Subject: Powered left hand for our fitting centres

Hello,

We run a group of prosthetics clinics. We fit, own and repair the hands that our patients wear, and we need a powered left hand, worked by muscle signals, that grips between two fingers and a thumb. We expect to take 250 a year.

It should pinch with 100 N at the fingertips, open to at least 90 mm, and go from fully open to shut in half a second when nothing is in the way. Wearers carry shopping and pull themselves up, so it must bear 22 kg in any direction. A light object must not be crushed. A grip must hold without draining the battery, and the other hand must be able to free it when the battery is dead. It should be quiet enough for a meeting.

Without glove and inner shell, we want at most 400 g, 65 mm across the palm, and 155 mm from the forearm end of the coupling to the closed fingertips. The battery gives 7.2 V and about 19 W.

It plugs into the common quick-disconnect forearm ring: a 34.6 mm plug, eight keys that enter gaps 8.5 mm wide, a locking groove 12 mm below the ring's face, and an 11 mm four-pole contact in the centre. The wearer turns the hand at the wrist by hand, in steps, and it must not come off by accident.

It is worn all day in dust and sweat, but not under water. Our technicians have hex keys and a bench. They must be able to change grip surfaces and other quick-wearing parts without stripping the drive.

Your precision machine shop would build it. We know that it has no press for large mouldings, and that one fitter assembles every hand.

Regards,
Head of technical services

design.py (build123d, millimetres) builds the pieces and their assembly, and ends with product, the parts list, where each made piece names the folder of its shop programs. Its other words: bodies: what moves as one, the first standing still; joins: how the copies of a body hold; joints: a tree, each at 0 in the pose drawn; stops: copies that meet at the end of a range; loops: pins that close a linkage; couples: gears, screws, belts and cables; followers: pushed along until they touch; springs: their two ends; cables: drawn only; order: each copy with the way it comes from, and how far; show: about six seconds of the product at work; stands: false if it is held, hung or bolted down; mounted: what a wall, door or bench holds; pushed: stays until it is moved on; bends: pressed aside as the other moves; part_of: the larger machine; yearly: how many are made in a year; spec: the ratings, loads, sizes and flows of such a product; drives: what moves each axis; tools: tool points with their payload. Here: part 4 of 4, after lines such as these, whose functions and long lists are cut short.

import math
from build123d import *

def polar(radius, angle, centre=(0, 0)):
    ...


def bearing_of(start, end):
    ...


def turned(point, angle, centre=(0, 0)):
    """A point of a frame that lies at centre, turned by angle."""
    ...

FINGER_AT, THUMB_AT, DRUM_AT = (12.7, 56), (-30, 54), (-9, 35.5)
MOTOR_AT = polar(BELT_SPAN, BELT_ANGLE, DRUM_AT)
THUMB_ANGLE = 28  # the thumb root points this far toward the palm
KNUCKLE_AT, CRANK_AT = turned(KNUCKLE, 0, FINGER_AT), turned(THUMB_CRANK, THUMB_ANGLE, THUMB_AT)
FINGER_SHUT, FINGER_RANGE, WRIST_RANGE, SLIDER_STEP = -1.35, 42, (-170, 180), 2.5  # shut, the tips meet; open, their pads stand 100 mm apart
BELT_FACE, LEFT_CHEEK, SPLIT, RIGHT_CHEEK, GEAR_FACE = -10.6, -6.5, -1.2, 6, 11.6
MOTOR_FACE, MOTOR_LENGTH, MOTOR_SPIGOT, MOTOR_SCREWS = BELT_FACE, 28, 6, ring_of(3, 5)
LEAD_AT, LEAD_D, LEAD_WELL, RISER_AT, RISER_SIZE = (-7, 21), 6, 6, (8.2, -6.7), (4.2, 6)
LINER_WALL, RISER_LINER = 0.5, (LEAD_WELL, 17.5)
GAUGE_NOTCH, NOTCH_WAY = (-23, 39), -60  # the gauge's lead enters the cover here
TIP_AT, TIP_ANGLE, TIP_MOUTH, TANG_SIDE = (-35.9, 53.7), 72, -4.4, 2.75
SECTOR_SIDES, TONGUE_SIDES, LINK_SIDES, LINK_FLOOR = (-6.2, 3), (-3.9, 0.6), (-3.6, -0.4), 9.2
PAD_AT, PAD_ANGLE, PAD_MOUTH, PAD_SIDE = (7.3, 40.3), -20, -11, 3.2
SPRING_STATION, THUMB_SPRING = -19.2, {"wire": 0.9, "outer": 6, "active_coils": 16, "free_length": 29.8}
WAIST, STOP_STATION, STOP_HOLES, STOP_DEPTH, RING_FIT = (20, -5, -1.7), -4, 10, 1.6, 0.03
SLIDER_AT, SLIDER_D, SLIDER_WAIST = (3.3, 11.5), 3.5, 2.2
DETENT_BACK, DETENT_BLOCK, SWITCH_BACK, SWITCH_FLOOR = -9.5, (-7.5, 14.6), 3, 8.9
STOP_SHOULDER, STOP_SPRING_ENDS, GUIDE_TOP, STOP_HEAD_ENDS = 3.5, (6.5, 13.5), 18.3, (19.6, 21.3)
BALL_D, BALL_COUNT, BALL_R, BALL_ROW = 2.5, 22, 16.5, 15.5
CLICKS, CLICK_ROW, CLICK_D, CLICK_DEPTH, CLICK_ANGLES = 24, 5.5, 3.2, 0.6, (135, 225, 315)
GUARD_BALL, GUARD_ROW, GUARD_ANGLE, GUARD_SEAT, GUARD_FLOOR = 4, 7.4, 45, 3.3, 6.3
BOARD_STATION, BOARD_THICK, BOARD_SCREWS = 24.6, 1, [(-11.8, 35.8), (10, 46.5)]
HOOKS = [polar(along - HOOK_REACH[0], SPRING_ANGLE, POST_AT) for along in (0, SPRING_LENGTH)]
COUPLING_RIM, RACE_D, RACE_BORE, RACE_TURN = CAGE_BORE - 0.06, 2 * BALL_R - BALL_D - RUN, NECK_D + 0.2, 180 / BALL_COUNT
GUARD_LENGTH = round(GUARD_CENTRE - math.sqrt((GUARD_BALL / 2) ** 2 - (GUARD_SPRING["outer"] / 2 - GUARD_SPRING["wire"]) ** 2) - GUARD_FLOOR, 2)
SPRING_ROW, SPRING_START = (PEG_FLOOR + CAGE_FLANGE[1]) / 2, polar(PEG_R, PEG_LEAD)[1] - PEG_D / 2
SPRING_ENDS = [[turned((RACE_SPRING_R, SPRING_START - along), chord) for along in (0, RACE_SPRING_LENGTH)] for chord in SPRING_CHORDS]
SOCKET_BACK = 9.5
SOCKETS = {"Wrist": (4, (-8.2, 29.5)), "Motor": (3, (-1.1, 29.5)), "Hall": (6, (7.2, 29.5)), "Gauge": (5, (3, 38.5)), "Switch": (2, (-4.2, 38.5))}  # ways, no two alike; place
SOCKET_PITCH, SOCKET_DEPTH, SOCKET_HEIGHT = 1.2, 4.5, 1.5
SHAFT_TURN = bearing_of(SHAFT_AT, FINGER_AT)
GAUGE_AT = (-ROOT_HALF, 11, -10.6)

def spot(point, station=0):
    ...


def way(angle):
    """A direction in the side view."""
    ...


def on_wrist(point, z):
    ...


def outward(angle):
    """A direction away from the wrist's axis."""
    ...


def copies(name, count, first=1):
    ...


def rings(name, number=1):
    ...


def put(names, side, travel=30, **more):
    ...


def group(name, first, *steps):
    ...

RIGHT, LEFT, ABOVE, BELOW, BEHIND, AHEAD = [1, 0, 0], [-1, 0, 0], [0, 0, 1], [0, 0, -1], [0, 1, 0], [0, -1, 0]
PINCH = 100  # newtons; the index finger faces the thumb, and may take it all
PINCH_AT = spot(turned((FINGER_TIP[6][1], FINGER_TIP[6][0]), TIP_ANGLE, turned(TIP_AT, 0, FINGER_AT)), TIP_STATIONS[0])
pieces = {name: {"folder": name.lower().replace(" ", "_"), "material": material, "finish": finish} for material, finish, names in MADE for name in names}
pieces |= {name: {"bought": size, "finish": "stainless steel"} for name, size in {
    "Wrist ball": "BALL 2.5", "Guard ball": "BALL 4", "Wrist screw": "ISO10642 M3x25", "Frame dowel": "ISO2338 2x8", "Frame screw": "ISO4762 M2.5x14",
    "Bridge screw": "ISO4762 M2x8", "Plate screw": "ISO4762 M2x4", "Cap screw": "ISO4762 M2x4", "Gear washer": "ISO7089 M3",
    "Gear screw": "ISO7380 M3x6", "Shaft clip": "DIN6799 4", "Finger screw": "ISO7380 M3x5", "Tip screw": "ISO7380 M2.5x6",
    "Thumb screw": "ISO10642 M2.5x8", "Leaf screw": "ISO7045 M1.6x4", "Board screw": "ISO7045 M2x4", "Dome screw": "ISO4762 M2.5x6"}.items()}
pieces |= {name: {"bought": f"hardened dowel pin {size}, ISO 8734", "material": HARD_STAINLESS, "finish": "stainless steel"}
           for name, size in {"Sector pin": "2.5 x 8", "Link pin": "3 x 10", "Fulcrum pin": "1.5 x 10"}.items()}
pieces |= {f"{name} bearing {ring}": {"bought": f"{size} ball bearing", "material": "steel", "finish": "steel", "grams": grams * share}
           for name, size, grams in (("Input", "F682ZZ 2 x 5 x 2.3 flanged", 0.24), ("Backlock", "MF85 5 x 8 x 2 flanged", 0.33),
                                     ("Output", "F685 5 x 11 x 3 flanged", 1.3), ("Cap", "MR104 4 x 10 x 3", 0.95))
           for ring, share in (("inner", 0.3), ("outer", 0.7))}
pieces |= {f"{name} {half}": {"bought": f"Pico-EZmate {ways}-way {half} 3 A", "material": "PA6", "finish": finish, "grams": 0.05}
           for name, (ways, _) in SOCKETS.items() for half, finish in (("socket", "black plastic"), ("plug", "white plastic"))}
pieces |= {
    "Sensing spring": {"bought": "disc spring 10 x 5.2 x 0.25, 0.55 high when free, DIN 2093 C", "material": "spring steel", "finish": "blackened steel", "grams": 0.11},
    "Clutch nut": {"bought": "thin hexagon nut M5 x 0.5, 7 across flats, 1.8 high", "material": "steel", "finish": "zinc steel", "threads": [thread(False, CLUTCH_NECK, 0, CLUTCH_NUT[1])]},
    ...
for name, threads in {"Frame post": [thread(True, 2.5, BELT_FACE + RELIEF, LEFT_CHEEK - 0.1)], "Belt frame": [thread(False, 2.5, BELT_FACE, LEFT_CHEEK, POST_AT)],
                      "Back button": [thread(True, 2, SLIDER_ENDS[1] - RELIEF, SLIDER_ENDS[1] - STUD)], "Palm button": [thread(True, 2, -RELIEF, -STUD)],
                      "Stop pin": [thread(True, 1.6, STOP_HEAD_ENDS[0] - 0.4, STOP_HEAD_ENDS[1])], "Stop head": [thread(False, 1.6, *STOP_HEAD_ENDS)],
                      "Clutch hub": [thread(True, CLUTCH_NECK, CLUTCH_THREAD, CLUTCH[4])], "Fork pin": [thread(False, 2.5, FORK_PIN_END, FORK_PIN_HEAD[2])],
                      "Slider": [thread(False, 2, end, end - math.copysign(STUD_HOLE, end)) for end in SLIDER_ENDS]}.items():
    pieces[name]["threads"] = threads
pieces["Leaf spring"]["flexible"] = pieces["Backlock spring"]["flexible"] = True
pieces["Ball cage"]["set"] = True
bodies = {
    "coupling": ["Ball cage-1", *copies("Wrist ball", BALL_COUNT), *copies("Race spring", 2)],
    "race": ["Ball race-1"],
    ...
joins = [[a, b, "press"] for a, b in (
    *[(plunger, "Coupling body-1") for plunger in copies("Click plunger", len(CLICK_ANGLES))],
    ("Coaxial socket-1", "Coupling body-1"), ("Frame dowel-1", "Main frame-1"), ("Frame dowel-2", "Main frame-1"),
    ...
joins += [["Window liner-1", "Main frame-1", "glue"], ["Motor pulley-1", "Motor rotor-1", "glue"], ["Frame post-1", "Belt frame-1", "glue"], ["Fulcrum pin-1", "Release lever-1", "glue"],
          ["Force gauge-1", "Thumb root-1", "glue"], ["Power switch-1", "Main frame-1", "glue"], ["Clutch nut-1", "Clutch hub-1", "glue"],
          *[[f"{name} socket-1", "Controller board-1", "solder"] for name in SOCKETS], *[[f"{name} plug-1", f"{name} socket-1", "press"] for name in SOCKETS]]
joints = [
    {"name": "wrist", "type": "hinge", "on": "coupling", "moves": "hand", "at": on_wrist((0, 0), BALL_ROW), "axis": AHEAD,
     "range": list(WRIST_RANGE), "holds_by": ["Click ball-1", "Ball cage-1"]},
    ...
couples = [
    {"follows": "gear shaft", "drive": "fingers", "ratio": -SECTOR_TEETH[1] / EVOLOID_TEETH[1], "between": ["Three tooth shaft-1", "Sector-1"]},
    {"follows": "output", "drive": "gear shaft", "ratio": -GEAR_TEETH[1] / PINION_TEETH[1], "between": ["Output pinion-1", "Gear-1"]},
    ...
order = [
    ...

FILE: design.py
    group("cage", "Ball cage-1", put(copies("Race spring", 2), BEHIND), put("Ball race-1", BEHIND),
          *[put(ball, outward(k * 360 / BALL_COUNT), 5) for k, ball in enumerate(copies("Wrist ball", BALL_COUNT))]),
    group("coupling", "Coupling body-1", *[put([f"Click plunger-{k}", f"Click ball-{k}"], outward(angle)) for k, angle in enumerate(CLICK_ANGLES, 1)],
          put("Guard spring-1", outward(GUARD_ANGLE)), put("Guard ball-1", outward(GUARD_ANGLE)), put("@cage", BEHIND), put("Coaxial socket-1", BEHIND), put("Coupling cap-1", BEHIND)),
    group("board", "Controller board-1", put([f"{name} socket-1" for name in SOCKETS], LEFT)),
    # The plugs hang on their leads from the hand, and go in with the dome held beside it
    group("dome", "Dome-1", put(copies("Board insert", 2), LEFT), put("@board", LEFT), put(copies("Board screw", 2), LEFT), put([f"{name} plug-1" for name in SOCKETS], LEFT)),
    {"put": ["Main frame-1"]},
    put("Needle bearing-2", LEFT, 40), put(rings("Output"), RIGHT), put(copies("Frame dowel", 2), LEFT), put("@two-speed unit", LEFT, 45), put("@drum", LEFT), put("@belt frame", LEFT),
    put(copies("Frame screw", 3), RIGHT), put("Three tooth shaft-1", RIGHT, 40), put("Thrust washer-1", LEFT), put("Shaft clip-1", way(90)),
    put("@hub", way(SHAFT_TURN), 40), put("Finger shaft-1", RIGHT, 40), put("Thrust washer-2", RIGHT),
    put("@gear pair", RIGHT), put("Gear washer-1", RIGHT), put("Gear screw-1", RIGHT), put("Pinion spacer-1", RIGHT), put("@cap", RIGHT), put(copies("Cap screw", 3), RIGHT),
    put("@motor", LEFT, 45), put(copies("Plate screw", 2), LEFT), put("Belt-1", LEFT), put("@input", LEFT),
    put("@bridge", LEFT), put(copies("Bridge screw", 2), LEFT),
    put("@thumb", way(bearing_of(KNUCKLE_AT, CRANK_AT)), 60), put("Thumb pin-1", LEFT), put(copies("Thumb clip", 2), BELOW),
    put("Cross pin-1", RIGHT), put("Finger spacer-1", LEFT), put("Index finger-1", LEFT), put("Pivot washer-1", LEFT), put("Index bush-1", LEFT), put("Pivot screw-1", LEFT),
    put("Finger screw-1", LEFT), put("Finger screw-2", RIGHT), put("Thumb tip-1", way(THUMB_ANGLE + PAD_ANGLE + 90)), put("Tip screw-3", LEFT),
    put(copies("Finger tip", 2), way(TIP_ANGLE + 90)), put("Tip screw-1", LEFT), put("Tip screw-2", RIGHT), put("Thumb spring-1", LEFT),
    put("@stop pin", ABOVE), put("Leaf spring-1", ABOVE), {"put": ["@lever"], "path": [[0, 3, 0], [0, 0, 20]]}, put(copies("Leaf screw", 2), ABOVE),
    put("@slider", BELOW, 45), put("Back button-1", ABOVE), put(["Ball plunger-1", "Plunger ball-1"], LEFT), put(["Power switch-1", "Switch button-1"], BEHIND),
    put("Riser liner-1", BEHIND), put("Cross liner-1", LEFT), put("Window liner-1", RIGHT),
    put("Wrist plate-1", BEHIND), put("@coupling", BEHIND), put(copies("Wrist screw", 4), BEHIND),
    put("Cover seal-1", LEFT), put("Belt cover-1", LEFT), put(copies("Cover screw", 3), LEFT), put("Dome seal-1", RIGHT), put("@dome", RIGHT), put(["Cover screw-4", "Dome screw-1"], RIGHT),
]


def lead(d, finish, *points):
    """A cable through (point, station, direction) on the hand, or (point, station, direction, body)."""
    return {"d": d, "finish": finish, "through": [[body[0] if body else "hand", spot(point, station), direction] for point, station, direction, *body in points]}


def into_plug(name, aside=0):
    back, along = SOCKETS[name][1]
    return (back + aside, along - SOCKET_DEPTH / 2 + 0.6), PLUG_STATION, AHEAD


def round_motor(radius):
    """A service loop on the motor's end, which lets the dome tip open with its plugs in."""
    first = polar(radius, 0, MOTOR_AT)
    return [((first[0], first[1] + 2.6), MOTOR_END, RIGHT), *[(polar(radius, turn, MOTOR_AT), LOOP_STATION, way(turn - 90)) for turn in (0, -90, -180)]]


def on_thumb(point, station):
    return turned(point, THUMB_ANGLE, THUMB_AT), station, way(THUMB_ANGLE - 90), "thumb"


GAUGE_TAIL = ((-2.6, 4), -13.4)  # where the gauge's foil tail meets its lead
PLUG_STATION, MOTOR_END = BOARD_STATION - SOCKET_HEIGHT - 0.2, MOTOR_FACE + MOTOR_LENGTH
LOOP_STATION = MOTOR_END + 2.3
# Rails: 7.2 V (6 to 18) from the forearm's battery, 3 A at the most, over two poles of the coaxial socket, the wrist cable and a 4 A fuse; the other two poles
#   bring the open and close signals. 3.3 V, 40 mA, from the board's regulator for the controller, radio, Hall sensors and gauge.
# Motor: three half bridges of 30 V transistors, 5 A or more, three phase wires and 3 A plugs. Hall sensors and the winding's thermistor: six-core ribbon to four inputs.
#   Gauge: screened four-core lead to its amplifier. Each muscle input has a pull-down and a filter, so that a lost signal reads as rest.
# Protection, without the controller: one comparator chops the bridges at 3 A, and a second shuts them off from 70 deg C in the winding until it has cooled to 63.
# Stop: the slider's switch is closed in the middle position only; its two wires gate the transistor that feeds every rail. The brake is the backlock spring.
# Leads of several cores, the Hall ribbon and the gauge's foil tail are each drawn as one round cable. Those from wrist, switch and gauge slide in their liners and have
#   15 mm to spare in the wrist's well and behind the belt cover's partition; a dab of silicone grips the gauge's lead in the cover's notch and closes it
cables = [
    lead(1.6, "black rubber", ((-0.6, 1.5 - SOCKET_BACK), 1, AHEAD), ((-7.4, LEAD_WELL), RISER_AT[0], AHEAD), ((-7.4, 16.5), RISER_AT[0], AHEAD),
         ((-7.8, 21.2), 13.2, RIGHT), ((-7.8, 21.2), 17.6, RIGHT), ((-8.2, 26.6), PLUG_STATION, AHEAD), into_plug("Wrist")),
    *[lead(0.8, colour, *round_motor(MOTOR_AT[0] - SOCKETS["Motor"][1][0] - k * SOCKET_PITCH), into_plug("Motor", k * SOCKET_PITCH))
      for k, colour in ((-1, "brown plastic"), (0, "orange plastic"), (1, "yellow plastic"))],
    lead(0.6, "grey plastic", ((MOTOR_AT[0] - 2.5, MOTOR_AT[1] + 5), MOTOR_END, RIGHT),
         *[(polar(2.5, turn, MOTOR_AT), LOOP_STATION, way(turn + 90)) for turn in (180, 270, 360)], into_plug("Hall")),
    *[lead(0.5, "red plastic", ((SWITCH_BACK + 2.5 * k, 3.8), SLIDER_AT[0], [1 + k, 0, -2]), *more,
           ((-5.6, LEAD_WELL), RISER_AT[0] + 0.3 * k, AHEAD), ((-5.6, RISER_LINER[1]), RISER_AT[0] + 0.3 * k, AHEAD),
           ((-5.7, 19.9 - 0.3 * k), 11, RIGHT), ((-5.4, 19.9 - 0.3 * k), 18.5, RIGHT), ((-4.6 + 0.3 * k, 23.2), 22.2, AHEAD),
           ((-2.9 + 0.3 * k, 33), 22.4, AHEAD), into_plug("Switch", 0.6 * k))
      for k, more in ((-1, [((-2.6, 3.6), 5.2, [1, 0, -0.8])]), (1, [((0.5, 3), 4.4, BELOW), ((-3, 3), 6.4, [1, -0.3, -0.7])]))],
    lead(1.6, "#b9821f plastic", on_thumb((GAUGE_AT[0] - 0.9, GAUGE_AT[1] - 1), GAUGE_AT[2] - 1.5), on_thumb(*GAUGE_TAIL)),
    lead(1.2, "black rubber", on_thumb(*GAUGE_TAIL), (THUMB_AT, -13.6, way(-55)), (GAUGE_NOTCH, -12.2, way(NOTCH_WAY)),
         ((-20.3, 31), -11.9, way(-72)), ((-16.9, 21.8), -11.9, way(-68)), ((-13.4, 19.3), -12.2, way(-5)), ((-10, 19.6), -13, way(15)),
         ((-6.9, 20.8), BELT_FACE + 0.6, RIGHT), ((-5.9, 22.2), 4, RIGHT), ((-5.9, 22.2), 13, RIGHT),
         ((-5.4, 22.2), 17, RIGHT), ((-2.9, 26), 21.4, AHEAD),
         ((0, 31.4), 21.6, way(50)), into_plug("Gauge")),
]

product = {
    "name": "Myoelectric hand with force limiting, left",
    "yearly": 250,
    "part_of": "forearm prosthesis",
    "stands": False,
    "mounted": ["Ball cage-1"],
    "pieces": pieces,
    "bodies": bodies,
    "joins": joins,
    "joints": joints,
    "couples": couples,
    "loops": [{"between": ["link", "thumb"], "at": spot(CRANK_AT, sum(LINK_SIDES) / 2), "axis": LEFT}],
    "followers": [*[{"joint": f"wrist click {k}", "between": [f"Click ball-{k}", "Ball cage-1"], "toward": 1} for k, _ in enumerate(CLICK_ANGLES, 1)],
                  {"joint": "release guard", "between": ["Guard ball-1", "Ball cage-1"], "toward": 1},
                  {"joint": "race", "between": ["Ball race-1", "Coupling cap-1"], "pushed": True}, {"joint": "slider click", "between": ["Plunger ball-1", "Slider-1"], "toward": 1},
                  {"joint": "switch button", "between": ["Switch button-1", "Slider-1"], "toward": 1},
                  {"joint": "release lever", "between": ["Release lever-1", "Back button-1"], "toward": -1},
                  {"joint": "stop pin", "between": ["Stop head-1", "Release lever-1"], "toward": -1}],
    # At either end of the wrist's turn the cap's tooth holds the race's pegs against the ends of their slots in the cage
    "stops": [{"joint": joint, "at": end, "between": ["Ball race-1", "Ball cage-1"]} for joint, ends in (("wrist", WRIST_RANGE), ("race", (0, RACE_TURN))) for end in ends]
    + [{"joint": "fingers", "at": FINGER_SHUT, "between": ["Finger tip-1", "Thumb tip-1"]},
       *[{"joint": "fingers", "at": FINGER_RANGE, "between": ["Sector-1", frame]} for frame in ("Belt frame-1", "Main frame-1")],
       {"joint": "slider", "at": -SLIDER_STEP, "between": ["Back button-1", "Main frame-1"]}, {"joint": "slider", "at": SLIDER_STEP, "between": ["Palm button-1", "Main frame-1"]}],
    "bends": [["Leaf spring-1", "Release lever-1"]],
    "springs": [*[{"copy": f"Race spring-{k}", "from": ["race", on_wrist(peg, SPRING_ROW)], "to": ["coupling", on_wrist(seat, SPRING_ROW)]} for k, (peg, seat) in enumerate(SPRING_ENDS, 1)],
                {"copy": "Guard spring-1", "from": ["hand", on_wrist(polar(GUARD_FLOOR, GUARD_ANGLE), GUARD_ROW)],
                 "to": ["release guard", on_wrist(polar(GUARD_FLOOR + GUARD_LENGTH, GUARD_ANGLE), GUARD_ROW)]},
                {"copy": "Thumb spring-1", "from": ["hand", spot(HOOKS[0], SPRING_STATION)], "to": ["thumb", spot(HOOKS[1], SPRING_STATION)]},
                {"copy": "Stop spring-1", "from": ["hand", spot((STOP_SPRING_ENDS[1], DRUM_AT[1]), STOP_STATION)],
                 "to": ["stop pin", spot((STOP_SPRING_ENDS[0], DRUM_AT[1]), STOP_STATION)]}],
    # Rated is the pinch, on fingers and thumb together, at the 2.7 A cut-off; peak is the stall at the board's 3 A limit. The motor gives either for under a second, not for good:
    # the backlock, named here as the brake, holds the grip and the 22 kg load limit without current
    "drives": [{"joint": "fingers", "by": ["Motor-1", "Motor rotor-1"], "rated": 14, "peak": 18, "speed": 120, "brake": True}],
    "tools": [{"on": "Finger tip-1", "at": PINCH_AT, "payload_kg": 22}],
    "cables": cables,
    "order": order,
    "show": [{"move": {"fingers": FINGER_RANGE}, "seconds": 1}, {"move": {"wrist": -90}, "seconds": 1.2}, {"move": {"fingers": 12}, "seconds": 0.8}, {"move": {"wrist": 30}, "seconds": 1.2},
             {"move": {"fingers": FINGER_RANGE, "wrist": 0}, "seconds": 0.8}, {"move": {"fingers": FINGER_SHUT}, "seconds": 0.8},
             {"move": {"slider": -SLIDER_STEP}, "seconds": 0.4}, {"move": {"slider": 0, "fingers": 0}, "seconds": 0.4}],
    "spec": {"grams": 356,
             "size": [137, None, None], "volts": 7.2, "watts": 19,
             "loads": [{"on": "Finger tip-1", "newtons": PINCH, "way": way(TIP_ANGLE)},
                       {"on": "Thumb tip-1", "newtons": PINCH, "way": way(THUMB_ANGLE + PAD_ANGLE + 180)}]},
}
